**Product**
A battery-powered, tracked hand truck that carries an occupied manual wheelchair up and down stairs, guided by one attendant.

**Who needs it, and why**
- Patient-transport services and care homes work in buildings without lifts. Carrying a chair takes two to four people and injures backs.
- Crews use their passengers' own chairs, so the truck must adapt to the chair.

**Load and stairs**
- Payload: 150 kg, chair included.
- Flights of 20 to 35 degrees, with noses up to 345 mm apart.
- At least 20 steps a minute with full payload.
- The attendant holds no more than 200 N to keep the balance.

**Chairs to fit**
- Tyres up to 25 mm wide, 560 to 680 mm between centres.
- Back posts of 22 mm tube, 420 to 500 mm apart.

**Size and handling**
- Mass: 27 kg.
- Stored upright in a space 700 mm wide, 650 mm deep and 1,150 mm high.
- Rolls on level floors, with parking brakes.
- Handle adjustable to at least 1.4 m high; it takes a 300 N pull at any setting.

**Power**
- 24 V, 200 W drive, to suit our service stock.
- 1.3 hours of stair work per charge.
- Battery changed without tools.
- Charges from our 29.4 V, 2 A chargers, which have a 5.5 x 2.1 mm plug.

**Safety**
- Moves only while the attendant holds a control.
- Holds the full load on the stair without power.
- The attendant can cut the drive even if the electronics fail.

**Environment**
- Indoors and on covered outdoor stairs, 0 to 40 °C, with grit on the steps.

**Business**
- 600 a year.
- Works cost: no more than €1,500.
- Processes and suppliers are open.

# The design

**What 150 kg asks on a 35 degree flight**

I allow 31 kg for the machine, so 181 kg climbs. The pull along the flight is 181 × 9.81 × sin 35° = 1,020 N. With 20-tooth pulleys of 8 mm pitch (25.5 mm radius) that is 26 N m. The belts also rub on their slide strips: 1,455 N × 0.11 to 0.18 × 25.5 mm adds 4 to 7 N m. The drive must give 30 to 33 N m.

A 200 W motor gives 0.64 N m at 3,000 rpm. Through 55.6:1 at 90% that is 32 N m, and 48 N m at the controller's 16 A limit, enough to restart in mid-flight. The shaft turns at 54 rpm and moves the belts 8.6 m a minute, or 25 steps.

The tracks are 676 mm between centres, 1.96 times the nose spacing. For the last 14 mm of each step the second nose lies just past the straight run, where the belt has curved away by less than 1 mm.

Two motors, one per track, would need no through shaft. They would also need two gearheads, two brakes and a controller that keeps them in step on the stair. The cost aim decides for one motor and a 15 mm hardened shaft that turns both pulleys. At 48 N m its plain section sees 72 MPa in shear.

**Getting the torque down past the steps**

A bought 50:1 planetary gearhead is 84 mm square. In line with the shaft it would reach 42 mm from the axis, but the belt's back lies at 29.5 mm, so it would strike the steps. I put it 68 mm away, up between the tracks, and lead down with spur gears of 18, 17 and 20 teeth, module 2. One pair across 68 mm, with the 20-tooth gear kept on the shaft, would need 48 teeth on the gearhead and speed the shaft up 2.4 times. With the middle gear, the case reaches only 26 mm on the stair side. The gears are case-hardened 16MnCr5; the case is milled aluminium, because 600 a year doesn't repay a casting tool.

A self-locking worm would save the brake. At an efficiency of about 45% it would leave 16 N m, half of what the flight asks. So the train runs back freely, and a spring-applied 1 N m brake on the motor holds 56 N m at the shaft, twice the lift torque.

Each belt has a guide ridge, which runs in grooves of pulley and idler and between two HDPE strips. A strip is fixed at its second screw and slotted by 2 mm each way at the others. Over the 380 mm to the last screw, 20 K moves it 1.2 mm against the rail.

**The same lean on every flight**

Rails fixed to the frame at one angle suit one slope. I let them swing about the drive shaft, with settings of 0, 10, 15, 20, 25, 30 and 35 degrees. If setting and slope add up to 45, the frame always leans 45 degrees: 10 for the steepest flight, 25 for a 20 degree one. That holds for climbing. Every descent starts at 10, so going down a 20 degree flight the frame leans 90 − 20 − 10 = 60 degrees. An electric strut would need a second drive, so a telescopic stay with a hand-lifted pin does it.

The stay works hardest when the loaded tracks come level on a landing. At the 10 degree setting, with the centre of mass an estimated 0.49 m from the drive axis and the stay's line 0.229 m from it, 1,780 × 0.49 / 0.229 = 3.8 kN. The stay's cross bar, a 22 × 4 tube, sees 1,900 N × 140 mm / 874 mm³ = 304 MPa. Mild steel would yield, so it is 42CrMo4, tempered to about 750 MPa. Its lug is welded on at mid-length, where the bending peaks, and the heat spoils that temper: the two have to be hardened and tempered again after welding, and the weld's strength worked out before release. The stay's 12 mm axle sees 1,900 N × 22 mm / 170 mm³ = 246 MPa at the uprights. Soft 304 bar yields at 205, so the axle is of the same steel as the cross bar. The pin presses on the inner tube's 2 mm wall at 192 MPa, too near mild steel's 235, so that tube is S355. The upper tie is 7075 tube, 20 × 5. The stay's eye is 140 mm long with a bush at each end, which brings the load near the rails: 1,900 × 100 / 736 = 258 MPa.

**One upright, two chambers**

Each upright is a 30 × 50 mm aluminium extrusion with a web. The handle slides in the front chamber; the stay's axle and the rear ramp arms cross the rear one. In a plain box nothing would keep the lower ends of the handle's legs clear of both. The ramp arm's window takes most of the rear chamber's sides. With 300 N near one end of the raised handle, 255 N × 1,421 mm / 3,070 mm³ = 118 MPa there, about what the alloy keeps once welded. So a strap, 20 × 4 mm, is welded on behind the window: 75 MPa there, and 86 in the upright just above the strap. Uprights, crossbars and gussets are sawn and welded, and plates are laser-cut. Only plastic pieces get moulds.

Battery and controller hang on a plate between the uprights. The pack is 190 mm wide and the rails are 274 mm apart, so the tracks fold flat on either side of it.

**Ramps, clamps and handle for any chair**

Each ramp slides on two arms. At full width, with one tyre's 735 N all on the front arm, the lever to the platform is 225 mm. A 30 × 15 flat bar with rounded edges then sees 153 MPa. In aluminium it would sag 4.9 mm, in steel 1.6, so it is steel. The rear arm is 35 mm tall and sees 54 MPa in the same case, so it can be aluminium. A dog point on the ramp's knob runs in a closed groove of that arm and stops the ramp at both ends.

The back clamps pull out 100 mm a side. A hand nut squeezes a rubber ring on the stub and locks width and swing together.

The handle is one bent tube, 22 × 3, held by two sprung pins that a single knob draws. A 300 N pull near one end brings it to 225 MPa, and 6061 yields at about 240. So it is 7075, bent soft and then hardened.

**Cells, cables and the stop**

Thirty-five 18650 cells, seven groups of five, give 25.2 V and 13 Ah. The pack slides down a rail, and the key switch's cam locks it in. A coiled lead follows the handle. Motor and brake cables run down behind the right upright, with loops behind the lower crossbar that open as the tracks swing.

The drive keys are hold-to-run. A latching stop button lies in series with the main relay's coil and the brake, so it works whatever the processor does. Two transistors feed the brake's coil, and either alone can drop it.

A tilt chip on the controller's board reads the frame's lean, and one in the brake's cover reads the tracks'. The difference is the stay's setting. The second chip's wires share the brake's cable.

**Building and servicing it**

The frame is welded and coated first, and takes the controller and the battery's rail. The gearbox is closed next, then rails, pulleys and belts are built round its shaft. The left wheel fork goes on, then that unit, then the right fork; stay, platform, handle, clamps, battery and ramps follow. To change a belt, the wheel fork on its side and the tensioner blocks come off and the idler slides back 14 mm, so the ridge clears the pulley's teeth. The ball bearings of shaft and idlers are sealed.

**Check against the brief**

*Payload and slope:* the drive meets single flights, with nothing spare; the stay is to be tested on a landing. The drive needs 30 to 33 N m against 32 rated and 48 peak, so the worst flight slightly overloads the motor; a thermistor watches it, and flights back to back are to be tested. A pinion of 17 teeth instead of 18 gives 33.9 N m and still 23 steps a minute, so it must go in. In the stay, the cross bar sees 304 MPa of 750, provided that it is hardened and tempered again after welding and the weld proves strong enough, the axle 246 of 750, and the inner tube's wall 192 of 355. The 20 degree flight has its setting for the climb; its descent at 10 is to be tested. *Speed:* met, 25 steps a minute.

*Attendant's force:* to be tested. I estimate 120 to 160 N at the right setting, and 75 N more for each 5 degrees too wide. The stay itself takes any setting, so the controller checks both tilt chips. It neither climbs with the frame too upright nor starts down from a landing at any setting but 10, which suits the steepest flight; past the edge a stop would come too late. The tilt limit and a 20 degree descent at 10 are to be tested.

*Chairs:* met. Tyres fit from 535 mm (clear of the wheel nuts) to 755 mm between centres, back posts from 374 to 574 mm.

*Mass:* missed. The pieces and cables add up to about 31 kg, against 27. I ask the buyer whether that, plus what the prop named below adds, may stand, or whether lighter, dearer pieces should replace the steel. Whether those can save the 4 kg and what the prop adds is still to be worked out.

*Stored size:* met at 594 × 546 × 1,025 mm, ramps in and handle down. *Rolling and parking:* met, with castors in front and 125 mm rear wheels that have a pedal brake each.

*Handle height:* met, 1,586 mm. *300 N pull:* to be tested. Centred at the top setting, the tube sees 132 MPa. Pulled near one end it sees 225 of about 450, and the upright 86 of the 115 or so that it keeps once welded.

*24 V, 200 W, charger plug and battery change:* met. *1.3 hours:* to be tested; non-stop climbing at 10.5 A gives 13 / 10.5 = 1.24 h, and descents and waits draw less. If that isn't enough, 3 Ah cells of the same size must replace these: 15 / 10.5 = 1.43 h.

*Hold-to-run, holding without power and independent stop:* met by the circuit and the brake's 56 N m, as far as the belts grip. Their ribs and rubber must hold tan 35° = 0.70 of the load across the noses; that isn't shown, and is to be tested with grit. If they slip, the ribs must be deeper. With a 2 N m brake, a stop on the move could put 2 × 50 = 100 N m on the gearhead, twice its rating. The 1 N m brake puts 50 N m on it, its full rating. A brake can grip above its nominal torque, so stops on the move are to be tested. *0 to 40 °C and grit:* the strips have room to grow; the rest is to be tested.

*Cost:* not costed; parts and labour have to be priced against the €1,500. One motor, a bought gearhead, sawn sections and laser-cut plates serve it. *600 a year:* met; most pieces are sawn, laser-cut, turned or milled.

In handling, one need is missed: standing safely when empty. I estimate that it tips backward at 10 degrees with the tracks folded and at 2.5 with them fully open. With the ramps taken off, it falls back once the tracks are opened by about 17 degrees. The chair must be loaded before the tracks are opened, and the tracks folded before the ramps come out. Falling, it can hurt someone, so it needs a fold-down prop behind the wheels that holds it with open tracks and no ramps; its length is to be worked out, and it adds mass.

The model that follows doesn't have the prop or the 17-tooth pinion yet. I won't release it before both are in, the strength of the stay's weld is worked out, the cost is known and the buyer has decided on the mass.

design.py (build123d, millimetres) builds the pieces and their assembly, and ends with product, the parts list, where each made piece names the folder of its shop programs. Its other words: bodies: what moves as one, the first standing still; joins: how the copies of a body hold; joints: a tree, each at 0 in the pose drawn; stops: copies that meet at the end of a range; loops: pins that close a linkage; couples: gears, screws, belts and cables; rolls: how it runs on the floor; springs: their two ends; cables: drawn only; order: each copy with the way it comes from, and how far; show: about six seconds of the product at work; along: threaded on before the wire is fixed; bends: pressed aside as the other moves; carries: the load of its use; yearly: how many are made in a year; spec: the ratings, loads, sizes and flows of such a product; drives: what moves each axis; tools: tool points with their payload; unit: two parts of one bought reducer or screw. Part 1 of 5:

FILE: design.py
"""Tracked stair climber for a manual wheelchair: 150 kg, 24 V, 200 W."""

from functools import cache
from math import acos, asin, atan, atan2, ceil, cos, degrees, hypot, pi, radians, sin, tan
from typing import NamedTuple

from build123d import *


X, Y, Z = Vector(1, 0, 0), Vector(0, 1, 0), Vector(0, 0, 1)
LEFT, RIGHT = SIDES = (-1, 1)
PITCH = {3: 0.5, 4: 0.7, 5: 0.8, 6: 1, 8: 1.25, 10: 1.5}
CLEAR = {3: 3.4, 4: 4.5, 5: 5.5, 6: 6.6, 8: 9, 10: 11}
WALL = 2  # tubes
SHELL = 2.5  # mouldings
DRAFT = 1
EDGE, LEAD_IN = 0.4, 0.5  # lead-ins on turned pieces and on milled seats
SLIDE_PLAY = 0.5  # a side, between coated sections
PRESS = 0.05
FRAME_SHIM = 1  # at each platform bolt, track pivot and stay bush; 0 to 2 is chosen to suit the welded width
OUTER_SEAT = 0.02  # N7 round a bearing
BOND_PLAY = 0.03  # under a bearing's bore, for retaining compound
LOCK_WASHER = {4: (7, 4.3, 0.5), 6: (10, 6.4, 0.7)}  # outside, bore, thickness; they lie under the heads of short screws
LOW_HEAD = 2  # of a shoulder screw
PLASTIC_SCREW = (5, SHELL, 4, 6)  # shoulder and its length, thread and its length: it seats on metal and holds plastic without a squeeze

# Frame
FRAME_W = 380
UPRIGHT_W, UPRIGHT_D = 30, 50
UPRIGHT_X = (FRAME_W - UPRIGHT_W) / 2
OUTER_X, INNER_X = FRAME_W / 2, FRAME_W / 2 - UPRIGHT_W
FOOT_Z, HEAD_Z = 82, 919
CHAMBER = UPRIGHT_W - 2 * WALL  # square guide of the handle
BAR_H = 40
TOP_BAR_D, TOP_BAR_Z = 25, 882
LOW_BAR_D, LOW_BAR_Z = 20, 183
LOW_BAR_Y = UPRIGHT_D - LOW_BAR_D / 2
BACK_STRAP_W, BACK_STRAP_L, BACK_STRAP_T, BACK_STRAP_Z = 20, 114, 4, 175  # behind the ramp arm's window in the upright
PLATE_T, PLATE_H, PLATE_Z = 3, 200, 610
KNOB_X, KNOB_BOSS_H = 106, 13
COLLAR_TOP, COLLAR_SKIRT, COLLAR_SLEEVE = 3, 14, 20
PEG_L, PEG_HOLE, COLLAR_PEG_Y, COLLAR_PEG_Z = 4, 4.2, 39, -7  # a set screw, in shear only, pins each pressed plastic piece
GUSSET_T, SHELF_T, SHELF_W = 6, 5, 24
GUSSET_X = INNER_X - GUSSET_T
GUSSET_FRONT, GUSSET_THROAT, GUSSET_BACK, GUSSET_TOP = -49, -6, 46, 139
FOOT_SCREWS = [(11, 121), (37, 121), (21, 100), (21, 75)]
FOOT_SPACER = (12, 6.2, UPRIGHT_W)  # diameter, bore, length: the fork's screws clamp these, not the hollow upright
FOOT_SUNK = 1  # their heads lie this far down in the gusset

# Platform and castors
DECK_Z, DECK_FRONT, DECK_BACK = 63, -363, 38
DECK_RAIL_W, DECK_RAIL_H, DECK_WALL = 15, 40, 1.5
DECK_HALF = GUSSET_X - FRAME_SHIM - DECK_RAIL_W
DECK_RAIL_X, DECK_RAIL_Z = DECK_HALF + DECK_RAIL_W / 2, DECK_Z - DECK_RAIL_H / 2
SHELF_Z = DECK_Z - DECK_RAIL_H - SHELF_T
DECK_BOLT_Y, WING_Y = 22, -30
DECK_BAR_W, DECK_BAR_H, DECK_BAR_Y = 35, 20, (-301, -42)  # the front one takes the ramp arms
CASTOR_BAR_W, CASTOR_BAR_T = 40, 10
CASTOR_BAR_Y = DECK_BAR_Y[0] - (DECK_BAR_W + CASTOR_BAR_W) / 2
CASTOR_X, CASTOR_Y, CASTOR_D, CASTOR_TRAIL, CASTOR_PLATE = 78, -346, 40, 15, 2
CASTOR_H = DECK_Z - CASTOR_BAR_T
CASTOR_HOLES = [(x, y) for x in (-30, 30) for y in (-7, 7)]
CASTOR_TURN = {LEFT: -84, RIGHT: -68}

# Rear wheels
WHEEL_D, WHEEL_W, WHEEL_Y = 125, 30, 60
WHEEL_Z = WHEEL_D / 2
FORK_T, HOOD_T, FORK_GAP = 5, 3, 37
FORK_X = OUTER_X + FORK_T
WHEEL_X = FORK_X + FORK_GAP / 2
FORK_TOP, HOOD_FRONT, HOOD_BACK = 128, -4, 100
PEDAL_Y, PEDAL_Z, PEDAL_W, PEDAL_TURN = 108, 118, FORK_GAP - 0.8, 55
PEDAL_RISE, PEDAL_L, PEDAL_T = 98, 24, 5  # the upright tab, which the toe pushes forward to release
TREAD_RISE, TREAD_L = 8, 30  # the tread points back, and ends 5 inside the belt's back with the tracks open
PEDAL_NOSE, NOSE_T, OVER_CENTRE = 11.6, 4, 10
PEDAL_AIM = degrees(atan2(PEDAL_Z - WHEEL_Z, PEDAL_Y - WHEEL_Y))  # from the wheel's axle
PEDAL_BACK = degrees(atan2(FORK_TOP + HOOD_T - PEDAL_Z, HOOD_BACK - PEDAL_Y) - asin(PEDAL_T / 2 / hypot(FORK_TOP + HOOD_T - PEDAL_Z, HOOD_BACK - PEDAL_Y))) - PEDAL_RISE
PEDAL_STOP_AT, PEDAL_STOP_D = 15, 5
LEAF_T, LEAF_W, LEAF_GAP, LEAF_BEND_R = 0.5, 30, 1.2, 2.5  # the nose presses this leaf 1.2 into the tyre
LEAF_FROM, LEAF_OVER = 72, 9
LEAF_SCREWS = [(s * 9, 76) for s in SIDES]

# Ramps
RAMP_T, RAMP_X, RAMP_W = 5, 264, 86
RAMP_GAP = RAMP_W - 2 * RAMP_T
RAMP_TIP, RAMP_BACK, RAMP_SOLE = -398, 148, 15
RAMP_TOP, RAMP_WALL_H, RAMP_LEAN, RAMP_KINK = 218, 48, 10, 100  # the rear wall leans like the tracks' first setting, and lies 12 inside the belt's back
FLOOR_RISE, FLOOR_L, LIP_DROP, LIP_L = 6, 146, 20, 30
FRONT_ARM_W, FRONT_ARM_H = 30, 15
FRONT_ARM_Y, FRONT_ARM_Z = DECK_BAR_Y[0], DECK_Z - DECK_BAR_H / 2
REAR_ARM_W, REAR_ARM_H = 15, 35
ARM_R, ARM_L, ARM_SCREW = 3, 210, 9
RAMP_IN, RAMP_OUT = 53, 45
ARM_GROOVE_W, ARM_GROOVE_H = 6, 3.5  # closed at both ends, for the knob's dog point
RAMP_KNOB_L, DOG_D, DOG_L = 25, 5.5, 4

# Handle and its lock
HANDLE_D, HANDLE_WALL, HANDLE_R, HANDLE_Z = 22, 3, 52, 1277
HANDLE_Y = WALL + CHAMBER / 2
GRIP_D, GRIP_END_Z = 28, 1199
HANDLE_DOWN, HANDLE_UP = 1015 - HANDLE_Z - GRIP_D / 2, 1600 - HANDLE_Z - GRIP_D / 2
HANDLE_STOP_X, HANDLE_STOP_Z = 9, 794
HANDLE_END_Z = HANDLE_STOP_Z - 2 - HANDLE_UP
HANDLE_SETTINGS = (HANDLE_DOWN, 0, 155, HANDLE_UP)
PLUG_H, PLUG_SPIGOT, PLUG_PIN_Z = 12, 22, 12
LOCK_PIN_D, LOCK_OFFSET, LOCK_STROKE, LOCK_TIP_X = 6, 9, 8, 170
LOCK_TURN = 2 * degrees(atan(LOCK_STROKE / 2 / LOCK_OFFSET))
LOCK_TAIL_X, LOCK_CLIP_X = -2, 130
GUIDE_X, GUIDE_T, GUIDE_SCREW_Y = 90, 10, 7
LOCK_FLOOR_Z, LOCK_COVER_T = -16, 1.5
LOCK_CAM_D, LOCK_CAM_T, LOCK_CAM_Y = 30, 3, 8.3
LOCK_EAR_AT, LOCK_EAR_W = 22, 6
SPINDLE_D, SPINDLE_NOSE, SPINDLE_FLAT, SPINDLE_END = 10, 8, 3.2, 45
LOCK_KNOB_SCREW_Y = 33
LOCK_SPRING = dict(wire=0.8, outer=8.5, active_coils=12, free_length=38, fitted_length=LOCK_CLIP_X - GUIDE_X - GUIDE_T)

# Pod, from the middle of the handle's bow
POD_W, POD_R, POD_BACK, POD_TOP, POD_BOTTOM = 94, 18, 60, 23, -9
POD_TUBE_SCREWS = [(s * 36, 0) for s in SIDES]
POD_REAR_SCREWS = [(s * 37, 44) for s in SIDES]
POD_BOARD, POD_BOARD_Y, POD_BOARD_Z = (58, 32), 29, 12
POD_BOARD_HOLE = 2.7
POD_BOARD_HOLES = [(x, y) for x in (-24.5, 24.5) for y in (-11.5, 11.5)]
KEYPAD, KEYPAD_Y, KEYPAD_TAIL_Y = (54, 36, 0.6), 28, 42
STOP_AT, STOP_D, STOP_RIM, STOP_STROKE = (36, 26), 12, 14, 1.5  # a flush stop button beside the keys
WINDOW, WINDOW_Z, WINDOW_SCREW_X = (42, 11), 9, 25.5
CORD_D, CORD_Y, CORD_BOSS_Z, LAMP_Y = 4, 15, -2, 38
BOARD_T = 1.6

# Clamps: the arm's sizes run from its pivot
CLAMP_Y, CLAMP_Z, CLAMP_BAR_D, CLAMP_BAR_X, SLEEVE_PEG_X = 72, 813, 30, 184, 172
LUG_T, LUG_H = 6, 48
CLAMP_BAR_WALL, CLAMP_BORE = 3, 25  # reamed at both ends
STUB_D, STUB_PILOT = 21, 12
STUB_L, STUB_TRAVEL, PISTON_L = 160, 100, 12  # the hooks take back posts up to 574 apart
NUT_D, NUT_WALL, NUT_GAP = 36, 2.5, 1
NUT_THREAD, NUT_PITCH, NUT_RELIEF, NUT_DRAW = 32, 1.5, 3, 2
RING_D, RING_L, RING_SQUEEZE, RING_WASHER = 26, 8, 0.5, 0.5
CLAMP_X, CLAMP_W, CLAMP_H = 198, 15, 30
CLAMP_ROOT, CLAMP_L = 12, 101
REACH_IN, REACH_OUT = -3, 47
STAR_AT, THUMB_AT, THUMB_BOSS, THUMB_D = 42, 92, 6, 20
CLAMP_DROP = degrees(acos((CLAMP_Y + THUMB_D / 2) / THUMB_AT))  # the thumb knob lies on the upright
SLIDE_W, SLIDE_H, SLIDE_FROM = 10, 25, CLAMP_ROOT - REACH_IN + SLIDE_PLAY
HOOK_FROM, HOOK_L, HOOK_SOCKET = CLAMP_L - REACH_IN, 21, 11
HOOK_SCREW_AT = HOOK_FROM + 5
FINGER_L, FINGER_H, FINGER_T = 50, 21, 8
BARB_W, BARB_H = 6, 5  # behind the finger's tip

# Tracks, from the drive axis; belt and pulleys are HTD 8M
DRIVE_Y, DRIVE_Z, FOLD = 100, 48, 35
BELT_PITCH, BELT_TEETH, BELT_W, BELT_RIBS, PULLEY_TEETH = 8, 189, 36, 120, 20
PITCH_R = BELT_PITCH * PULLEY_TEETH / (2 * pi)
CENTRES = BELT_PITCH * (BELT_TEETH - PULLEY_TEETH) / 2
PULLEY_R, TOOTH_H, BELT_BACK, RIB_H = PITCH_R - 0.69, 3.2, 4.7, 3.5
IDLER_R = PULLEY_R - TOOTH_H
RIDGE_W, RIDGE_R = 7, 16.8  # the belt's guide ridge
GUIDE_W, GUIDE_R = RIDGE_W + 2, RIDGE_R - 0.6  # its way through pulley, strips and idler
TRACK_X, RAIL_W, RAIL_D, RAIL_WALL = 160, 46, 47, 4
RAIL_GAP = RAIL_W - 2 * RAIL_WALL
WEB_Y, WEB_RIB_W, RIB_W, RIB_X = 16, 8, 10, 15
RAIL_FROM, RAIL_TO = 30, CENTRES - 39
STRIP_W, STRIP_T, STRIP_OVER, STRIP_BEVEL = 13, 5.5, 4.5, 60
STRIP_FLOOR, STRIP_FLOAT = PLASTIC_SCREW[1] - 0.1, 2  # under the screws' heads, and each way in their slots
STRIP_X = (GUIDE_W + STRIP_W) / 2
STRIP_SCREWS = [RAIL_FROM + 20 + 190 * k for k in range(4)]
STRIP_FIXED = STRIP_SCREWS[1]
TIE_D, TIE_Z = 20, (150, 542)
RAIL_WINDOWS = [(175, 335), (355, 517), (567, 620)]  # lighten the front web, under the belt
TIE_SEAT = (TIE_D + 0.1, RAIL_W / 2 - RIB_X + 0.5)  # diameter, depth
SHAFT_D, SHAFT_HALF, KEY_W, KEY_L = 15, 185.5, 5, 28  # keys to DIN 6885
SHAFT_FIT = SHAFT_D - BOND_PLAY  # f7: the shafts slip through their hubs and bearings
KEY_SUNK = 0.6  # of a key's height
SHAFT_SEAT = (28 - OUTER_SEAT, 7)  # bearing 6902
PULLEY_FLOAT = 0.4
SHAFT_CLIP_X = TRACK_X - BELT_W / 2 - PULLEY_FLOAT
TRUNNION_D, JOURNAL_D, PIVOT_BUSH_D = 32, 30, 34
SPIGOT_D = TRUNNION_D - 0.05  # trunnions and gear cover slip into the rails by hand
STRAP_D, STRAP_END_D, STRAP_SCREWS = 44, 24, (38, 54, 70)  # the trunnion's flange runs up the rail
IDLER_AXLE_D, IDLER_SLACK = 12, 14  # slid back this far, the idler lets the belt's ridge pass over the pulley
TENSIONER_W, TENSIONER_T, TENSIONER_TOP, TENSIONER_BOTTOM = 18, 13, 18, -54
TENSIONER_SCREW_Z, JACK_X = -44, 5.5
COVER_SCREW_Z = (113, 129)

# Gearbox, from the drive axis: a planetary gearhead, then three spur gears down to the shaft
GEARHEAD_RATIO, GEARHEAD_L, GEARHEAD_PILOT = 50, 66, 40
GEAR_M, GEAR_W, BACKLASH = 2, 20, 0.15
DRIVE_TEETH, IDLER_TEETH, PINION_TEETH = 20, 17, 18
GEAR_LINES = (132, 94)  # from the shaft to the idler gear, and from there to the motor
GEAR_SPANS = (GEAR_M * (DRIVE_TEETH + IDLER_TEETH) / 2, GEAR_M * (IDLER_TEETH + PINION_TEETH) / 2)
GEAR_KEY_L, GEAR_SHIM, GEAR_FLOAT = 18, 0.5, 0.5
GEAR_PIN_D, GEAR_PIN_L, NEEDLE_D, NEEDLE_L = 10, 35, 14, 15  # needle bearing HK 1015
COVER_X, COVER_T, COVER_SPIGOT = RAIL_W / 2 - TRACK_X, 8, 3
CASE_X, CASE_T, CASE_ROOM = COVER_X + COVER_T, 30, GEAR_W + 2 * GEAR_SHIM + GEAR_FLOAT
LOBE_R = 26  # 3.5 under the belt's back and 7 under its ribs, clear of the steps
GEAR_X, GEARHEAD_X = CASE_X + CASE_ROOM / 2, CASE_X + CASE_T
MOTOR_X = GEARHEAD_X + GEARHEAD_L
SQUARE, SQUARE_R, BOLT_SQUARE = 84, 8, 34
SQUARE_BOLTS = [(y * BOLT_SQUARE, z * BOLT_SQUARE) for y in SIDES for z in SIDES]
CASE_DOWELS, CASE_SCREW = [(-46, 14), (19, 24)], (-31, 0)
MOTOR_D, MOTOR_FLANGE, MOTOR_L, MOTOR_PILOT, MOTOR_SHAFT, MOTOR_SHAFT_L = 77, 9, 100, 40, 12, 20
BRAKE_D, BRAKE_L, BRAKE_PCD, BRAKE_COVER_L, BRAKE_COVER_LAP = 62, 32, 52, 52, 10
BEARINGS = {"6902": (15, 19.2, 28, 7), "6001": (12, 17.1, 28, 8)}  # bore, over the inner ring, outside, width; all sealed (2RS)

# Stay: its sizes run from the axle
STAY_Y, STAY_Z, STAY_AXLE_D, STAY_BAR_D, STAY_BUSH_L = 37, 357, 12, 22, 12
STAY_W, STAY_D, STAY_FROM, STAY_TO = 35, 25, 15, 226
STAY_LUG_TOP, STAY_SCREW_AT = 32, 25
INNER_W, INNER_D, EYE_D, EYE_BORE = 30, 20, 28, 24
EYE_L, EYE_BUSH_L = 140, 20  # a bush at each end brings the stay's load near the rails
STAY_SETTINGS = (0, 10, 15, 20, 25, 30, FOLD)  # setting and slope add up to 45 degrees: 10 for the steepest stair, the wide ones to climb shallow steps; every descent starts at 10
STAY_PIN_AT, STAY_PIN_D, STAY_STOP_AT, STOP_BOSS_D, STOP_BOSS_H = 208, 10, 214, 12, 6
PIN_BOSS_D, PIN_NECK_D, PIN_DEPTH, PIN_PLAY = 16, 6, 4.5, 0.45
LEVER_AT, LEVER_T, LEVER_GAP, LEVER_FLANGE, LEVER_SPRING_AT = 128, 1.5, 8.5, 9, 68
LEVER_POST_D, LEVER_INSIDE, LEVER_PLAY = 8, STAY_W + 2, 0.4  # the play is a side
LEVER_SCREW = (4, LEVER_INSIDE + 2 * LEVER_T, 3, 6)  # shoulder and its length, thread and its length
LEVER_Y, LEVER_WEB_Y = (STAY_D + LEVER_POST_D) / 2, STAY_D / 2 + LEVER_GAP
LEVER_FROM, LEVER_TO = STAY_FROM + 2, STAY_PIN_AT + 10
LEVER_TURN = degrees(LEVER_GAP / (LEVER_AT - LEVER_FROM))
PIN_LIFT = ceil(10 * (STAY_PIN_AT - LEVER_AT) * tan(radians(LEVER_TURN))) / 10
CUP_D, CUP_DEPTH = 14, 9
LEVER_SPRING = dict(wire=1.2, outer=11, active_coils=5, free_length=25, fitted_length=LEVER_GAP + CUP_DEPTH)  # 16 to 25 N at the lever's tail

# Battery, from the middle of its front face
PACK_W, PACK_H, PACK_R, PACK_Y, PACK_Z = 190, 122, 14, 56, 669
TRAY_D = 24
CROWN = [(TRAY_D, PACK_W, PACK_H), (62, PACK_W - 1.5, PACK_H - 1.5), (76, 170, 113), (84, 110, 96)]  # depth, width, height
CELL_D, CELL_L, CELL_PITCH, SERIES, PARALLEL, CELL_Y = 18.4, 65, 20.5, 7, 5, 9
HOLDER_T, HOLDER_Y, LINK_T = 3, (19, 52), 0.3
INSULATOR, TRAY_RIB_T = (134, 100, 0.5), 1.5
PACK_POSTS = [(x, z) for x in (-77, 77) for z in (-49, 49)]
PACK_SEAT_Y = HOLDER_Y[0] - SHELL
BMS_X, FUSE_AT, CHARGE_FUSE_AT = 74, (-78, 28), (-77.5, -30)
DOCK_X, DOCK_W, DOCK_WEB, DOCK_FLANGE_X, DOCK_BACK, DOCK_T = -12, 50, 6, 33, 52, 3
DOCK_FROM, DOCK_TO = PACK_Z - PACK_H / 2, 711
DOCK_SCREWS = [(s * 14.5, z) for s in SIDES for z in (648, 676)]
DOCK_PORTS = [(s * 27, y) for y in (13, 36) for s in SIDES]
SHOE_H, SHOE_LEAD_IN = 60, 2
SHOE_SCREWS = [(s * 16, DOCK_TO - 10 - PACK_Z) for s in SIDES]
CONTACT_W, CONTACT_Y, CONTACT_Z, CONTACT_TOP, CONTACT_SCREW_X = 34, 34, 652, 681, 12
CONTACT_WIRE_Z = 667
PLUG_SCREW_Y = 38
KEY_Y, KEY_BODY_D, KEY_FLATS, KEY_BODY_L, KEY_CAM_T = 21.5, 16, 14, 26, 2.5  # a 16 mm double-D panel lock
KEY_NUT = (19, 3)  # across flats, high: at any turn its corners clear the rail's web and the battery's socket by 1.5
KEY_EYE_Z, KEY_EYE_D, KEY_RING_R, KEY_RING_DROP, SPARE_DROP = 32.5, 6, 9, 20, 40

# Controller, behind the back plate
CONTROL_Z, CONTROL_BOARD, CONTROL_GAP, CONTROL_HOLE = 550, (150, 68), 5, 4.3
CONTROL_SCREWS = [(x, z) for x in (-35, 35) for z in (-22, 22)]
TERMINAL_X, TERMINAL_HOLE = (-20, 0, 20), 3.2  # of the motor's three phases
PILLAR_L, CONTROL_COVER_T, THERMAL_PAD = 40, 1.5, (56, 30)
CONTROL_COVER_Z, CONTROL_RIM_GAP = CONTROL_GAP + BOARD_T + PILLAR_L, 0.5  # the cover seats on the pillars alone
CONTROL_W, CONTROL_H, CONTROL_D = 160, 78, CONTROL_COVER_Z - CONTROL_RIM_GAP
LEAD_Y = 20
CLIP_Z, CLIP_X = (300, 470), 178


class Drill(NamedTuple):
    """A drilled hole from `at`. depth: of its full diameter; thread: the tapped length; sink: the countersink's diameter."""

    at: tuple
    along: Vector
    d: float
    depth: float
    tap: int = 0
    thread: float = 0
    sink: float = 0
    ream: bool = False


def tapped(at, along, size, thread, through=False):
    thread += 2.5 * PITCH[size] * through
    return Drill(at, along, round(size - PITCH[size], 1), thread + (1.5 if through else 3) * PITCH[size], size, thread)


def reamed(at, along, d, depth):
    return Drill(at, along, d, depth, ream=True)


def sunk(at, along, size, depth, below=0):
    return Drill(at, along, CLEAR[size], depth, sink=round(2.24 * size + 0.2 + 2 * below, 1))


def cut_holes(holes):
    """Drills, taps and countersinks in the part that is being built."""
    base = (Align.CENTER, Align.CENTER, Align.MIN)
    for hole in holes:
        r, plane = hole.d / 2, Plane(hole.at, z_dir=hole.along)
        with Locations(plane):
            Cylinder(r, hole.depth, align=base, mode=Mode.SUBTRACT)
            if hole.tap:
                Cylinder(hole.tap / 2, hole.thread, align=base, mode=Mode.SUBTRACT)
            if hole.sink:
                Cone(hole.sink / 2, r, hole.sink / 2 - r, align=base, mode=Mode.SUBTRACT)
        with Locations(plane.offset(hole.depth)):
            Cone(r, 0, r / tan(radians(59)), align=base, mode=Mode.SUBTRACT)


def cut_seat(place, d, depth):
    """A milled round seat with its lead-in, along the z of that place."""
    with Locations(place):
        Cylinder(d / 2, depth, align=BASE, mode=Mode.SUBTRACT)
        Cone(d / 2 + LEAD_IN, d / 2, LEAD_IN, align=BASE, mode=Mode.SUBTRACT)


class Round(NamedTuple):
    """A turned shape along Z. outside and inside: (diameter, length) steps from z = start; a diameter of 0 is solid."""

    outside: list
    inside: list = ()
    start: float = 0

    def step(self, k):
        """Diameter, start and end of a step of the outside."""
        start = self.start + sum(length for _, length in self.outside[:k])
        return self.outside[k][0], start, start + self.outside[k][1]

    def side(self, inner=False):
        """The (radius, z) corners of the outside or the bore, with lead-ins at both ends."""
        steps, points, z = self.inside if inner else self.outside, [], self.start
        for d, length in steps or [(0, sum(length for _, length in self.outside))]:
            points += [(d / 2, z), (d / 2, z + length)]
            z += length
        for end, way in ((0, 1), (-1, -1)):
            r, z = points[end]
            if r:
                lead = [(r + (EDGE if inner else -EDGE), z), (r, z + way * EDGE)]
                points = lead + points[1:] if way > 0 else points[:-1] + lead[::-1]
        return points


def half_section(points):
    with BuildSketch(Plane.XZ) as sketch:
        Polygon(*points, align=None)
    return sketch.sketch


def turned(shape, holes=()):
    with BuildPart() as part:
        revolve(half_section(shape.side() + shape.side(inner=True)[::-1]), Axis.Z)
        cut_holes(holes)
    return part.part


def outline(*corners):
    """A face through corners (u, v) or (u, v, radius)."""
    with BuildSketch() as sketch:
        points = [corner[:2] for corner in corners]
        twice_area = sum(a[0] * b[1] - a[1] * b[0] for a, b in zip(points, points[1:] + points[:1]))
        Polygon(*(points if twice_area > 0 else points[::-1]), align=None)
        for corner in corners:
            if len(corner) == 3:
                fillet(sketch.vertices().sort_by_distance((*corner[:2], 0))[0], corner[2])
    return sketch.sketch


def slab(profile, plane, thickness, holes=()):
    """A plate or a length of section, from the plane along its normal."""
    with BuildPart() as part:
        extrude(plane * profile, thickness, dir=plane.z_dir)
        cut_holes(holes)
    return part.part


def flat_section(w, h, r):
    with BuildSketch() as sketch:
        RectangleRounded(w, h, r)
    return sketch.sketch


def box_section(w, h, wall=WALL, r=2.5):
    with BuildSketch() as sketch:
        RectangleRounded(w, h, r)
        RectangleRounded(w - 2 * wall, h - 2 * wall, r - wall, mode=Mode.SUBTRACT)
    return sketch.sketch


def round_section(d):
    with BuildSketch() as sketch:
        Circle(d / 2)
    return sketch.sketch


def ring_section(d, bore):
    with BuildSketch() as sketch:
        Circle(d / 2)
        Circle(bore / 2, mode=Mode.SUBTRACT)
    return sketch.sketch


def bend_section(radius, t, first, second):
    """A right-angle bend round the corner at the origin, with legs along +u and -v."""
    return outline((0, 0, radius + t), (first, 0), (first, -t), (t, -t, radius), (t, -second), (0, -second))


def polar(r, angle, centre=(0, 0)):
    return (centre[0] + r * cos(radians(angle)), centre[1] + r * sin(radians(angle)))


def aim(at, along, across=None):
    """The place at which a piece's z points `along`."""
    return Location(Plane(at, x_dir=across, z_dir=along))


def stay_reach(fold):
    """Length and lean of the stay with the tracks opened by that angle."""
    y, z = polar(TIE_Z[1], 90 - fold, (DRIVE_Y - STAY_Y, DRIVE_Z - STAY_Z))
    return hypot(y, z), degrees(atan2(y, z))


STAY_L, STAY_LEAN = stay_reach(0)
STAY_STROKE = stay_reach(FOLD)[0] - STAY_L
BASE = (Align.CENTER, Align.CENTER, Align.MIN)
TOP = (Align.CENTER, Align.CENTER, Align.MAX)
FACING_REAR = Plane((0, 0, 0), x_dir=-X, z_dir=Y)  # u = -x, v = z


# ---------------------------------------------------------------- frame

def upright_section():
    with BuildSketch() as sketch:
        with Locations((0, UPRIGHT_D / 2)):
            RectangleRounded(UPRIGHT_W, UPRIGHT_D, 2.5)
        with Locations((0, HANDLE_Y)):
            RectangleRounded(CHAMBER, CHAMBER, 0.5, mode=Mode.SUBTRACT)
        with Locations((0, (UPRIGHT_W + UPRIGHT_D - WALL) / 2)):
            RectangleRounded(CHAMBER, UPRIGHT_D - UPRIGHT_W - WALL, 0.5, mode=Mode.SUBTRACT)
    return sketch.sketch


def arm_window(w, h):
    with BuildSketch() as sketch:
        RectangleRounded(w + 2 * SLIDE_PLAY, h + 2 * SLIDE_PLAY, ARM_R + SLIDE_PLAY)
    return sketch.sketch


def upright_holes(side):
    inner = -side * UPRIGHT_W / 2
    holes = [Drill((inner, y, z - FOOT_Z), X * side, FOOT_SPACER[0] + 0.1, UPRIGHT_W) for y, z in FOOT_SCREWS if z > FOOT_Z]
    holes += [Drill((inner, STAY_Y, STAY_Z - FOOT_Z), X * side, STAY_AXLE_D + 0.3, UPRIGHT_W)]
    holes += [Drill((inner, HANDLE_Y, TOP_BAR_Z + side * LOCK_OFFSET - FOOT_Z), X * side, LOCK_PIN_D + 0.3, WALL + 1)]
    holes += [tapped((side * HANDLE_STOP_X, UPRIGHT_D, HANDLE_STOP_Z - FOOT_Z), -Y, 4, UPRIGHT_D - WALL - CHAMBER, through=True)]
    holes += [tapped((-UPRIGHT_W / 2, COLLAR_PEG_Y, HEAD_Z + COLLAR_PEG_Z - FOOT_Z), X, 4, WALL, through=True)]
    if side == RIGHT:
        holes += [Drill((CLIP_X - UPRIGHT_X, UPRIGHT_D, z - FOOT_Z), -Y, 3.3, WALL + 1) for z in CLIP_Z]
    return holes


UPRIGHT_WINDOW = Plane.YZ.shift_origin((0, LOW_BAR_Y, LOW_BAR_Z - FOOT_Z))


def upright(side):
    with BuildPart() as part:
        extrude(upright_section(), HEAD_Z - FOOT_Z)
        extrude(UPRIGHT_WINDOW * arm_window(REAR_ARM_W, REAR_ARM_H), UPRIGHT_W, both=True, mode=Mode.SUBTRACT)
        cut_holes(upright_holes(side))
    return part.part


def make_upright_left():
    return upright(LEFT)


def make_upright_right():
    return upright(RIGHT)


def make_upright_strap():
    """Makes up for the sides that the ramp arm's window takes from the upright."""
    return slab(flat_section(BACK_STRAP_W, BACK_STRAP_L, 3), Plane.XZ, BACK_STRAP_T)


def top_bar_section():
    """Open below, where the lock goes in"""
    h = BAR_H / 2
    return outline((0, -h), (0, h, 2.5), (TOP_BAR_D, h, 2.5), (TOP_BAR_D, -h), (TOP_BAR_D - WALL, -h), (TOP_BAR_D - WALL, h - WALL), (WALL, h - WALL), (WALL, -h))


TOP_BAR_HOLES = [Drill((0, 0, 0), Y, SPINDLE_NOSE + 0.3, WALL + 1), Drill((0, TOP_BAR_D, 0), -Y, SPINDLE_D + 0.3, WALL + 1)]


def make_top_crossbar():
    return slab(top_bar_section(), Plane.YZ.offset(-INNER_X), 2 * INNER_X, TOP_BAR_HOLES)


LOW_BAR_HOLES = [Drill((s * KNOB_X, 0, BAR_H / 2), -Z, CLEAR[8], WALL + 1) for s in SIDES]


def make_lower_crossbar():
    return slab(box_section(LOW_BAR_D, BAR_H), Plane.YZ.offset(-INNER_X), 2 * INNER_X, LOW_BAR_HOLES)


KNOB_BOSS_D = 15
KNOB_BOSS_HOLES = [tapped((0, 0, KNOB_BOSS_H), -Z, 8, KNOB_BOSS_H, through=True)]


def make_knob_boss():
    with BuildPart() as part:
        Cylinder(KNOB_BOSS_D / 2, KNOB_BOSS_H, align=BASE)
        cut_holes(KNOB_BOSS_HOLES)
    return part.part


def back_plate_outline():
    with BuildSketch() as sketch:
        Rectangle(2 * INNER_X, PLATE_H)
        with Locations(*[(DOCK_X + x, z - PLATE_Z) for x, z in DOCK_SCREWS], *[(x, CONTROL_Z + z - PLATE_Z) for x, z in CONTROL_SCREWS]):
            Circle(CLEAR[4] / 2, mode=Mode.SUBTRACT)
    return sketch.sketch


def make_back_plate():
    return slab(back_plate_outline(), Plane.XZ, PLATE_T)


def clamp_lug_outline():
    front, rear, r = TOP_BAR_D - CLAMP_Y, UPRIGHT_D - CLAMP_Y, CLAMP_BAR_D / 2
    with BuildSketch() as sketch:
        add(outline((front, -LUG_H / 2, 2), (rear, -LUG_H / 2, 6), (-6, -r), (-6, r), (rear, LUG_H / 2, 6), (front, LUG_H / 2, 2)))
        Circle(r, mode=Mode.SUBTRACT)
    return sketch.sketch


def make_clamp_lug():
    return slab(clamp_lug_outline(), Plane.YZ.offset(-LUG_T / 2), LUG_T)


CLAMP_BAR_HOLES = [
    *(reamed((s * CLAMP_BAR_X, 0, 0), -X * s, CLAMP_BORE, STUB_L - 10) for s in SIDES),
    *(tapped((s * SLEEVE_PEG_X, CLAMP_BAR_D / 2, 0), -Y, 4, CLAMP_BAR_WALL, through=True) for s in SIDES),
]


def make_clamp_bar():
    return slab(ring_section(CLAMP_BAR_D, CLAMP_BAR_D - 2 * CLAMP_BAR_WALL), Plane.YZ.offset(-CLAMP_BAR_X), 2 * CLAMP_BAR_X, CLAMP_BAR_HOLES)


COLLAR_BORE = HANDLE_D + 0.3
COLLAR_HOLES = [Drill((-UPRIGHT_W / 2 - SHELL, COLLAR_PEG_Y, COLLAR_PEG_Z), X, PEG_HOLE, SHELL + 1)]


def make_collar(holes=COLLAR_HOLES):
    """Caps the upright; its sleeve guides the handle."""
    spread = 2 * COLLAR_SKIRT * tan(radians(DRAFT / 2))
    w, d = UPRIGHT_W - PRESS + spread, UPRIGHT_D - PRESS + spread
    with BuildPart() as part:
        with BuildSketch(Plane.XY.offset(-COLLAR_SKIRT)), Locations((0, UPRIGHT_D / 2)):
            RectangleRounded(w + 2 * SHELL, d + 2 * SHELL, 2.5 + SHELL)
        extrude(amount=COLLAR_SKIRT + COLLAR_TOP, taper=DRAFT)
        fillet(part.edges().group_by(Axis.Z)[-1], 2)
        with BuildSketch(Plane.XY.offset(-COLLAR_SKIRT)), Locations((0, UPRIGHT_D / 2)):
            RectangleRounded(w, d, 2.5)
        extrude(amount=COLLAR_SKIRT, taper=DRAFT / 2, mode=Mode.SUBTRACT)
        with Locations((0, HANDLE_Y, -COLLAR_SLEEVE)):
            Cone(CHAMBER / 2 - 0.25, CHAMBER / 2 - 0.05, COLLAR_SLEEVE, align=BASE)
            Cone(COLLAR_BORE / 2 + 0.22, COLLAR_BORE / 2, COLLAR_SLEEVE + COLLAR_TOP, align=BASE, mode=Mode.SUBTRACT)
        cut_holes(holes)
    return part.part


def gusset_outline():
    return outline((GUSSET_FRONT, SHELF_Z), (GUSSET_BACK, SHELF_Z), (GUSSET_BACK, GUSSET_TOP, 4), (GUSSET_THROAT, GUSSET_TOP, 2), (GUSSET_THROAT, DECK_Z + 15, 52), (GUSSET_FRONT, DECK_Z, 2))


def gusset_section(side):
    """An angle: its short leg is the platform's shelf."""
    face, edge, top = side * GUSSET_T / 2, -side * (GUSSET_T / 2 + SHELF_W), SHELF_Z + SHELF_T
    return outline((SHELF_Z, face, 1), (GUSSET_TOP, face), (GUSSET_TOP, -face), (top, -face, 2), (top, edge, 1), (SHELF_Z, edge, 1))


def gusset_holes(side):
    inner = -side * GUSSET_T / 2
    return [
        *(sunk((inner, y, z), X * side, 6, GUSSET_T, FOOT_SUNK) for y, z in FOOT_SCREWS),
        Drill((inner, DECK_BOLT_Y, DECK_RAIL_Z), X * side, CLEAR[8], GUSSET_T),
        Drill((inner - side * (GUSSET_X - DECK_RAIL_X), WING_Y, SHELF_Z), Z, 8, SHELF_T),
    ]


def gusset(side):
    """Welded all round to the upright, it carries the platform's moment."""
    with BuildPart() as part:
        extrude(Plane.ZX.offset(GUSSET_FRONT) * gusset_section(side), GUSSET_BACK - GUSSET_FRONT, dir=Y)
        extrude(Plane.YZ * gusset_outline(), 2 * SHELF_W, both=True, mode=Mode.INTERSECT)
        cut_holes(gusset_holes(side))
    return part.part


def make_gusset_left():
    return gusset(LEFT)


def make_gusset_right():
    return gusset(RIGHT)


def tube(d, bore, length):
    return slab(ring_section(d, bore), Plane.XY, length)


def make_foot_spacer():
    return tube(*FOOT_SPACER)


# ---------------------------------------------------------------- rear wheels

def fork_plate_outline(seat=PIVOT_BUSH_D):
    with BuildSketch() as sketch:
        add(outline((0, FORK_TOP), (0, 66, 8), (DRIVE_Y - 12, DRIVE_Z - 24, 20), (DRIVE_Y + 24, DRIVE_Z - 24, 24), (DRIVE_Y + 24, PEDAL_Z - 16, 10), (PEDAL_Y + 6, FORK_TOP, 8)))
        with Locations((WHEEL_Y, WHEEL_Z)):
            Circle(CLEAR[10] / 2, mode=Mode.SUBTRACT)
        with Locations((DRIVE_Y, DRIVE_Z)):
            Circle(seat / 2, mode=Mode.SUBTRACT)
    return sketch.sketch


PEDAL_STOP = polar((PEDAL_T + PEDAL_STOP_D) / 2, TREAD_RISE - PEDAL_TURN - 90, polar(PEDAL_STOP_AT, TREAD_RISE - PEDAL_TURN, (PEDAL_Y, PEDAL_Z)))
FORK_HOLES = [
    *(tapped((-FORK_T / 2, y, z), X, 6, FORK_T, through=True) for y, z in [*FOOT_SCREWS, (PEDAL_Y, PEDAL_Z)]),
    reamed((-FORK_T / 2, *PEDAL_STOP), X, PEDAL_STOP_D, FORK_T),
]


def make_fork_plate():
    return slab(fork_plate_outline(), Plane.YZ.offset(-FORK_T / 2), FORK_T, FORK_HOLES)


HOOD_W, HOOD_KNEE = FORK_T + FORK_GAP + HOOD_T, FORK_TOP - HOOD_T


def hood_leg_outline():
    with BuildSketch() as sketch:
        add(outline((HOOD_FRONT, HOOD_KNEE), (HOOD_FRONT, 108, 8), (WHEEL_Y - 12, WHEEL_Z - 14, 12), (WHEEL_Y + 12, WHEEL_Z - 14, 12), (PEDAL_Y + 8, 108, 8), (PEDAL_Y + 8, HOOD_KNEE, 5)))
        with Locations((WHEEL_Y, WHEEL_Z)):
            Circle(CLEAR[10] / 2, mode=Mode.SUBTRACT)
    return sketch.sketch


def hood_holes(side):
    leaf = [tapped((side * (WHEEL_X - OUTER_X) + x, y, FORK_TOP + HOOD_T), -Z, 3, HOOD_T, through=True) for x, y in LEAF_SCREWS]
    return [Drill((side * HOOD_W, PEDAL_Y, PEDAL_Z), -X * side, CLEAR[6], HOOD_T), *leaf]


def fork_hood(side):
    """The roof and outer cheek of a wheel fork, from the upright's outer face."""
    with BuildPart() as part:
        corner = Plane((HOOD_W, HOOD_FRONT, FORK_TOP + HOOD_T), x_dir=-X, z_dir=Y)
        extrude(corner * bend_section(HOOD_T, HOOD_T, HOOD_W, 3 * HOOD_T), HOOD_BACK - HOOD_FRONT, dir=Y)
        extrude(Plane.YZ.offset(HOOD_W - HOOD_T) * hood_leg_outline(), HOOD_T, dir=X)
        cut_holes(hood_holes(RIGHT))
        if side == LEFT:
            mirror(about=Plane.YZ, mode=Mode.REPLACE)
    return part.part


def make_fork_hood_left():
    return fork_hood(LEFT)


def make_fork_hood_right():
    return fork_hood(RIGHT)


def pedal_section():
    """A rocker: tread, release tab and the cam's nose."""
    nose = PEDAL_AIM - 180 - OVER_CENTRE + PEDAL_TURN
    with BuildSketch() as sketch:
        Circle(6)
        for length, thickness, angle in ((TREAD_L, PEDAL_T, TREAD_RISE), (PEDAL_L, PEDAL_T, PEDAL_RISE), (PEDAL_NOSE, NOSE_T, nose)):
            with Locations(polar(length / 2, angle)):
                SlotOverall(length, thickness, rotation=angle)
    return sketch.sketch


PEDAL_HOLES = [Drill((-PEDAL_W / 2, 0, 0), X, 6.2, PEDAL_W)]


def make_brake_pedal():
    return slab(pedal_section(), Plane.YZ.offset(-PEDAL_W / 2), PEDAL_W, PEDAL_HOLES)


LEAF_SLOPE = 90 - PEDAL_AIM
LEAF_TOUCH = polar(WHEEL_D / 2 + LEAF_GAP + LEAF_T, PEDAL_AIM, (WHEEL_Y, WHEEL_Z))
LEAF_ARM = (FORK_TOP - LEAF_TOUCH[1]) / sin(radians(LEAF_SLOPE))
LEAF_KNEE, LEAF_TIP = (polar(along, -LEAF_SLOPE, LEAF_TOUCH) for along in (-LEAF_ARM, LEAF_OVER))
LEAF_HOLES = [Drill((x, y, FORK_TOP), -Z, CLEAR[3], LEAF_T) for x, y in LEAF_SCREWS]


def make_brake_leaf():
    """The brake's shoe: it takes the tyre's drag into the hood, so that none turns the pedal."""
    under = FORK_TOP - LEAF_T
    knee = (LEAF_KNEE[0] - LEAF_T * tan(radians(LEAF_SLOPE / 2)), under, LEAF_BEND_R)
    section = outline((LEAF_FROM, FORK_TOP), (*LEAF_KNEE, LEAF_BEND_R + LEAF_T), LEAF_TIP, polar(-LEAF_T, PEDAL_AIM, LEAF_TIP), knee, (LEAF_FROM, under))
    return slab(section, Plane.YZ.offset(-LEAF_W / 2), LEAF_W, LEAF_HOLES)


PIVOT_BUSH = Round([(40, 1.5), (PIVOT_BUSH_D + 2 * PRESS, FORK_T)], [(JOURNAL_D + 0.3, 1.5 + FORK_T)], start=-1.5)


def make_pivot_bush():
    return turned(PIVOT_BUSH)


def make_rear_wheel():
    r, w, hub = WHEEL_D / 2, WHEEL_W / 2, FORK_GAP / 2 - 0.5
    half = [(7.05, hub), (15, hub), (17, w - 3), (r - 19, w - 3), (r - 17, w - 1), (r - 15, w - 1), (r - 15, w - 3), (r - 14, w - 3), (r - 13, w), (r, w, 7)]
    with BuildPart() as part:
        revolve(Plane.XZ * outline(*half, *[(c[0], -c[1], *c[2:]) for c in half[::-1]]), Axis.Z)
    return part.part


# ---------------------------------------------------------------- platform

RAIL_SLEEVE = (14, CLEAR[8], DECK_RAIL_W)  # welded into both walls and dressed flush, it takes the bolt's pull
DECK_RAIL_HOLES = [Drill((-DECK_RAIL_W / 2, DECK_BOLT_Y, 0), X, RAIL_SLEEVE[0], DECK_RAIL_W), Drill((0, WING_Y, -DECK_RAIL_H / 2), Z, 9, WALL + 1)]
DECK_WINDOW = Plane.YZ.shift_origin((0, FRONT_ARM_Y, FRONT_ARM_Z - DECK_RAIL_Z))


def make_platform_rail():
    with BuildPart() as part:
        extrude(FACING_REAR.offset(DECK_FRONT) * box_section(DECK_RAIL_W, DECK_RAIL_H, DECK_WALL, 2), DECK_BACK - DECK_FRONT, dir=Y)
        extrude(DECK_WINDOW * arm_window(FRONT_ARM_W, FRONT_ARM_H), DECK_RAIL_W, both=True, mode=Mode.SUBTRACT)
        cut_holes(DECK_RAIL_HOLES)
    return part.part


def make_rail_sleeve():
    return tube(*RAIL_SLEEVE)


def make_platform_bar():
    return slab(box_section(DECK_BAR_W, DECK_BAR_H), Plane.YZ.offset(-DECK_HALF), 2 * DECK_HALF)


CASTOR_BAR_HOLES = [tapped((s * CASTOR_X + x, CASTOR_Y - CASTOR_BAR_Y + y, -CASTOR_BAR_T / 2), Z, 4, 5.5) for s in SIDES for x, y in CASTOR_HOLES]


def make_castor_bar():
    return slab(flat_section(CASTOR_BAR_W, CASTOR_BAR_T, 1.5), Plane.YZ.offset(-DECK_HALF), 2 * DECK_HALF, CASTOR_BAR_HOLES)


def make_rail_cap():
    with BuildPart() as part:
        with BuildSketch():
            RectangleRounded(DECK_RAIL_W, DECK_RAIL_H, 2.2)
        extrude(amount=4)
        fillet(part.edges().group_by(Axis.Z)[-1], 2)
        extrude(box_section(DECK_RAIL_W - 2 * DECK_WALL + PRESS, DECK_RAIL_H - 2 * DECK_WALL + PRESS, 1.5, 2), -9)
    return part.part


def make_castor_plate():
    with BuildPart() as part:
        with BuildSketch():
            RectangleRounded(70, 25, 4)
            with Locations(*CASTOR_HOLES):
                Circle(CLEAR[4] / 2, mode=Mode.SUBTRACT)
        extrude(amount=-CASTOR_PLATE)
        Cylinder(13, 4.5, align=TOP)
        Cylinder(4, 9, align=TOP)
        with Locations((0, 0, -8)):
            Cylinder(6, 1.5, align=TOP)
    return part.part

def make_castor_fork():
    axle = (-CASTOR_TRAIL, CASTOR_D / 2 - CASTOR_H)
    with BuildPart() as part:
        with Locations((0, 0, -4.55)):
            Cylinder(14, 3.4, align=TOP)
        Cylinder(4.05, 9, align=TOP, mode=Mode.SUBTRACT)
        cheek = outline((-14, -6), (axle[0] - 7, axle[1] - 7, 6), (axle[0] + 8, axle[1] - 7, 7), (10, -17, 6), (24, -9), (24, -6))
        for s in SIDES:
            extrude(Plane.YZ.offset(s * 10.5) * cheek, 1, both=True)
        with Locations((0, 19, -7)):
            Box(21, 10, 2)  # brake tab
        with Locations(Plane.YZ), Locations(axle):
            Cylinder(3, 22)
        for s in SIDES:
            with BuildSketch(Plane.YZ.offset(s * 11.5)), Locations(axle):
                RegularPolygon(4, 6, major_radius=False)  # the axle bolt's head and nut
            extrude(amount=s * 3.5)
    return part.part


def make_castor_wheel():
    r = CASTOR_D / 2
    half = [(3.05, 9.2), (7, 9.2), (8, 6.5), (r - 6, 6.5), (r - 5, 8.5), (r, 8.5, 3)]
    with BuildPart() as part:
        revolve(Plane.XZ * outline(*half, *[(c[0], -c[1], *c[2:]) for c in half[::-1]]), Axis.Z)
    return part.part


# ---------------------------------------------------------------- ramps

FRONT_ARM_SCREWS = [(FRONT_ARM_Y + s * ARM_SCREW, FRONT_ARM_Z) for s in SIDES]
REAR_ARM_SCREWS = [(LOW_BAR_Y, LOW_BAR_Z + s * ARM_SCREW) for s in SIDES]


def wall_edge(ahead):
    """The lower and upper (y, z) of the ramp, that far ahead of its rear wall's outer face."""
    top = polar(-ahead, -RAMP_LEAN, (RAMP_BACK, RAMP_TOP))
    return polar(-RAMP_WALL_H, 90 - RAMP_LEAN, top), top


def cheek_outline():
    rear = *wall_edge(0), wall_edge(RAMP_T)[1]
    with BuildSketch() as sketch:
        add(outline((RAMP_TIP, RAMP_SOLE, 3), (-10, 22, 75), (-10, 161, 36), *rear, (-85, 210, 95), (-89, 80, 28), (-321, 68, 20), (RAMP_TIP, 38, 8)))
        with Locations(*FRONT_ARM_SCREWS, *REAR_ARM_SCREWS):
            Circle(CLEAR[6] / 2, mode=Mode.SUBTRACT)
    return sketch.sketch


def make_ramp_cheek():
    return slab(cheek_outline(), Plane.YZ.offset(-RAMP_T / 2), RAMP_T)


RAMP_BEND_R = 7.5
RAMP_LEG = 16  # from the wall's outer face, to just past the bend


def ramp_rail_outline():
    rear = (RAMP_KINK, RAMP_TOP - RAMP_WALL_H, 10), *wall_edge(RAMP_LEG), (RAMP_KINK, RAMP_TOP, 10)
    return outline((RAMP_TIP, RAMP_SOLE, 2), (-243, RAMP_SOLE + 1, 2), (-241, 32, 2), *rear, (RAMP_TIP, RAMP_SOLE + 9, 3))


def ramp_rail(side):
    """The outer rail and the rear wall, from the rail's outer face."""
    with BuildPart() as part:
        extrude(Plane.YZ * ramp_rail_outline(), RAMP_T, dir=-X)
        corner = Plane((0, RAMP_BACK, RAMP_TOP), x_dir=-X, z_dir=(0, *polar(-1, 90 - RAMP_LEAN)))
        extrude(corner * bend_section(RAMP_BEND_R, RAMP_T, RAMP_W - RAMP_T, RAMP_LEG), RAMP_WALL_H, dir=corner.z_dir)
        if side == LEFT:
            mirror(about=Plane.YZ, mode=Mode.REPLACE)
    return part.part


def make_ramp_rail_left():
    return ramp_rail(LEFT)


def make_ramp_rail_right():
    return ramp_rail(RIGHT)


def make_ramp_floor():
    """The wheel rolls up it and drops in behind the lip."""
    turn = FLOOR_RISE + LIP_DROP
    end = polar(LIP_L, -turn, (FLOOR_L, 0))
    crest = (FLOOR_L + RAMP_T * tan(radians(turn / 2)), RAMP_T, RAMP_BEND_R + RAMP_T)
    section = outline((0, 0), (FLOOR_L, 0, RAMP_BEND_R), end, polar(RAMP_T, 90 - turn, end), crest, (0, RAMP_T))
    return slab(section, Plane.YZ.offset(-RAMP_GAP / 2), RAMP_GAP)


def arm_holes(way):
    return [tapped(tuple(way * s * ARM_SCREW), -X, 6, 13) for s in SIDES]


def ramp_arm(w, h, way):
    with BuildPart() as part:
        with BuildSketch(Plane.YZ):
            RectangleRounded(w, h, ARM_R)
        extrude(amount=-ARM_L)
        cut_holes(arm_holes(way))
    return part.part


def make_front_arm():
    return ramp_arm(FRONT_ARM_W, FRONT_ARM_H, Y)


def arm_groove():
    """Its ends stop the ramp both ways while the knob is slack."""
    with BuildSketch(Plane.XY.offset(REAR_ARM_H / 2)) as sketch, Locations((KNOB_X - RAMP_X + (RAMP_IN - RAMP_OUT) / 2, 0)):
        SlotOverall(RAMP_IN + RAMP_OUT + DOG_D, ARM_GROOVE_W)
    return sketch.sketch


def make_rear_arm():
    with BuildPart() as part:
        add(ramp_arm(REAR_ARM_W, REAR_ARM_H, Z))
        extrude(arm_groove(), -ARM_GROOVE_H, mode=Mode.SUBTRACT)
    return part.part


WASHER_PLATE_T = 2


def washer_plate_outline():
    with BuildSketch() as sketch:
        RectangleRounded(40, 25, 4)
        with GridLocations(2 * ARM_SCREW, 0, 2, 1):
            Circle(CLEAR[6] / 2, mode=Mode.SUBTRACT)
    return sketch.sketch


def make_washer_plate():
    return slab(washer_plate_outline(), Plane.XY, WASHER_PLATE_T)


# ---------------------------------------------------------------- handle and lock

HANDLE_LEG = HANDLE_Z - HANDLE_END_Z
INDEX_HOLES = [Drill((s * (UPRIGHT_X - HANDLE_D / 2), 0, TOP_BAR_Z + s * LOCK_OFFSET - lift - HANDLE_Z), X * s, LOCK_PIN_D + 0.5, HANDLE_WALL + 2) for s in SIDES for lift in HANDLE_SETTINGS]
HANDLE_HOLES = [
    *(Drill((x, y, HANDLE_D / 2), -Z, CLEAR[3], HANDLE_D) for x, y in POD_TUBE_SCREWS),
    *(reamed((s * UPRIGHT_X, -HANDLE_D / 2, PLUG_PIN_Z - HANDLE_LEG), Y, 3.98, HANDLE_D + 1) for s in SIDES),
]


def bent_tube(d, bore, *corners):
    with BuildPart() as part:
        with BuildLine(Plane.XZ) as path:
            FilletPolyline(*corners, radius=HANDLE_R)
        sweep(Plane(path.line @ 0, z_dir=path.line % 0) * ring_section(d, bore), path.line)
    return part.part


def make_handle():
    with BuildPart() as part:
        add(bent_tube(HANDLE_D, HANDLE_D - 2 * HANDLE_WALL, (-UPRIGHT_X, -HANDLE_LEG), (-UPRIGHT_X, 0), (UPRIGHT_X, 0), (UPRIGHT_X, -HANDLE_LEG)))
        cut_holes(INDEX_HOLES + HANDLE_HOLES)
    return part.part


def make_grip():
    return bent_tube(GRIP_D, HANDLE_D, (POD_W / 2, 0), (UPRIGHT_X, 0), (UPRIGHT_X, GRIP_END_Z - HANDLE_Z))


PLUG_HOLES = [Drill((0, -HANDLE_D / 2, PLUG_PIN_Z), Y, 4, HANDLE_D)]


def make_handle_plug(holes=PLUG_HOLES):
    """Guides the leg in the upright, and meets the stop screw."""
    r = HANDLE_D / 2 - HANDLE_WALL
    with BuildPart() as part:
        with BuildSketch(Plane.XY.offset(-PLUG_H)):
            RectangleRounded(CHAMBER - 0.4, CHAMBER - 0.4, 3)
        extrude(amount=PLUG_H, taper=DRAFT / 2)
        Cone(r - 0.2, r - 0.4, PLUG_SPIGOT, align=BASE)
        with BuildSketch(Plane.XY.offset(-PLUG_H)):
            RectangleRounded(CHAMBER - 6, CHAMBER - 6, 1.5)
        extrude(amount=PLUG_H - 3, taper=DRAFT, mode=Mode.SUBTRACT)
        with Locations((0, 0, -3)):
            Cone(r - 2.8, r - 3.1, PLUG_SPIGOT + 3, align=BASE, mode=Mode.SUBTRACT)
        cut_holes(holes)
    return part.part


def guide_outline():
    return outline((WALL, LOCK_FLOOR_Z), (TOP_BAR_D - WALL, LOCK_FLOOR_Z), (TOP_BAR_D - WALL, BAR_H / 2 - WALL, 1), (WALL, BAR_H / 2 - WALL, 1))


GUIDE_HOLES = [*(Drill((0, HANDLE_Y, s * LOCK_OFFSET), X, LOCK_PIN_D + 0.3, GUIDE_T) for s in SIDES), tapped((GUIDE_T / 2, GUIDE_SCREW_Y, LOCK_FLOOR_Z), Z, 4, 9)]


def make_pin_guide():
    return slab(guide_outline(), Plane.YZ, GUIDE_T, GUIDE_HOLES)


def lock_cover_outline():
    with BuildSketch() as sketch:
        with Locations((0, TOP_BAR_D / 2)):
            RectangleRounded(2 * INNER_X - 12, TOP_BAR_D - 2 * WALL - 1, 2)
        with Locations(*[(s * (GUIDE_X + GUIDE_T / 2), GUIDE_SCREW_Y) for s in SIDES]):
            Circle(CLEAR[4] / 2, mode=Mode.SUBTRACT)
    return sketch.sketch


def make_lock_cover():
    return slab(lock_cover_outline(), Plane.XY, LOCK_COVER_T)


LOCK_PIN = Round([(LOCK_PIN_D, LOCK_CLIP_X - LOCK_TAIL_X), (5, 0.8), (LOCK_PIN_D, LOCK_TIP_X - LOCK_CLIP_X - 0.8)], start=LOCK_TAIL_X)
LOCK_PIN_HOLES = [reamed((0, -LOCK_PIN_D / 2, LOCK_STROKE / 2), Y, 3, LOCK_PIN_D)]


def make_lock_pin():
    return turned(LOCK_PIN, LOCK_PIN_HOLES)


def lock_cam_outline():
    """Its two ears meet the crossbar's roof and stop the knob both ways, so the pins' tips stay in the uprights' walls."""
    reach = hypot(LOCK_OFFSET, LOCK_STROKE / 2) - 0.1
    at_roof = degrees(asin((BAR_H / 2 - WALL - LOCK_EAR_W / 2) / LOCK_EAR_AT))
    with BuildSketch() as sketch:
        Circle(LOCK_CAM_D / 2)
        for turn in (at_roof - LOCK_TURN, 180 - at_roof):
            SlotCenterPoint(polar(LOCK_EAR_AT / 2, turn), polar(LOCK_EAR_AT, turn), LOCK_EAR_W)
        fillet(sketch.vertices().sort_by_distance((0, 0, 0))[:4], LOCK_CAM_T / 2)
        with BuildSketch(mode=Mode.SUBTRACT):
            Circle(SPINDLE_NOSE / 2 + 0.05)
            with Locations((SPINDLE_FLAT + 0.05, 0)):
                Rectangle(SPINDLE_NOSE, SPINDLE_NOSE, align=(Align.MIN, Align.CENTER), mode=Mode.SUBTRACT)
        with PolarLocations(reach - 0.6, 2, 90 - LOCK_TURN / 2):
            SlotCenterToCenter(1.2, 3.2, mode=Mode.SUBTRACT)
    return sketch.sketch


def make_lock_cam():
    return slab(lock_cam_outline(), Plane.XZ, LOCK_CAM_T)


SPINDLE_SHOULDER = LOCK_CAM_Y + LOCK_CAM_T
SPINDLE = Round([(SPINDLE_NOSE, SPINDLE_SHOULDER + 0.3), (SPINDLE_D, SPINDLE_END - SPINDLE_SHOULDER)], start=-0.3)
SPINDLE_HOLES = [tapped((0, 0, SPINDLE.start), Z, 4, 9)]
SPINDLE_FLATS = [(SPINDLE_FLAT, SPINDLE.start, SPINDLE_SHOULDER), (SPINDLE_D / 2 - 1, LOCK_KNOB_SCREW_Y - 4, LOCK_KNOB_SCREW_Y + 4)]  # x, from, to


def make_lock_spindle():
    with BuildPart() as part:
        add(turned(SPINDLE, SPINDLE_HOLES))
        for x, start, end in SPINDLE_FLATS:
            with Locations((x, 0, start)):
                Box(SPINDLE_D, SPINDLE_D, end - start, align=(Align.MIN, Align.CENTER, Align.MIN), mode=Mode.SUBTRACT)
    return part.part


def coil(spring):
    return tube(spring["outer"], spring["outer"] - 2 * spring["wire"], spring["fitted_length"])


def make_lock_spring():
    return coil(LOCK_SPRING)


def lobed_knob(d, lobes, hub_d, hub_h, h):
    with BuildPart() as part:
        with BuildSketch(Plane.XY.offset(hub_h)) as star:
            Circle(d / 2)
            with PolarLocations(d * (0.41 + 1 / lobes), lobes):
                Circle(d / lobes, mode=Mode.SUBTRACT)
            fillet(star.vertices(), d / 12)
        extrude(amount=h - hub_h)
        fillet(part.edges().filter_by(Plane.XY).group_by(Axis.Z)[-1], d / 20)
        Cylinder(hub_d / 2, hub_h, align=BASE)
    return part.part


LOCK_KNOB_Y = TOP_BAR_D + 0.3
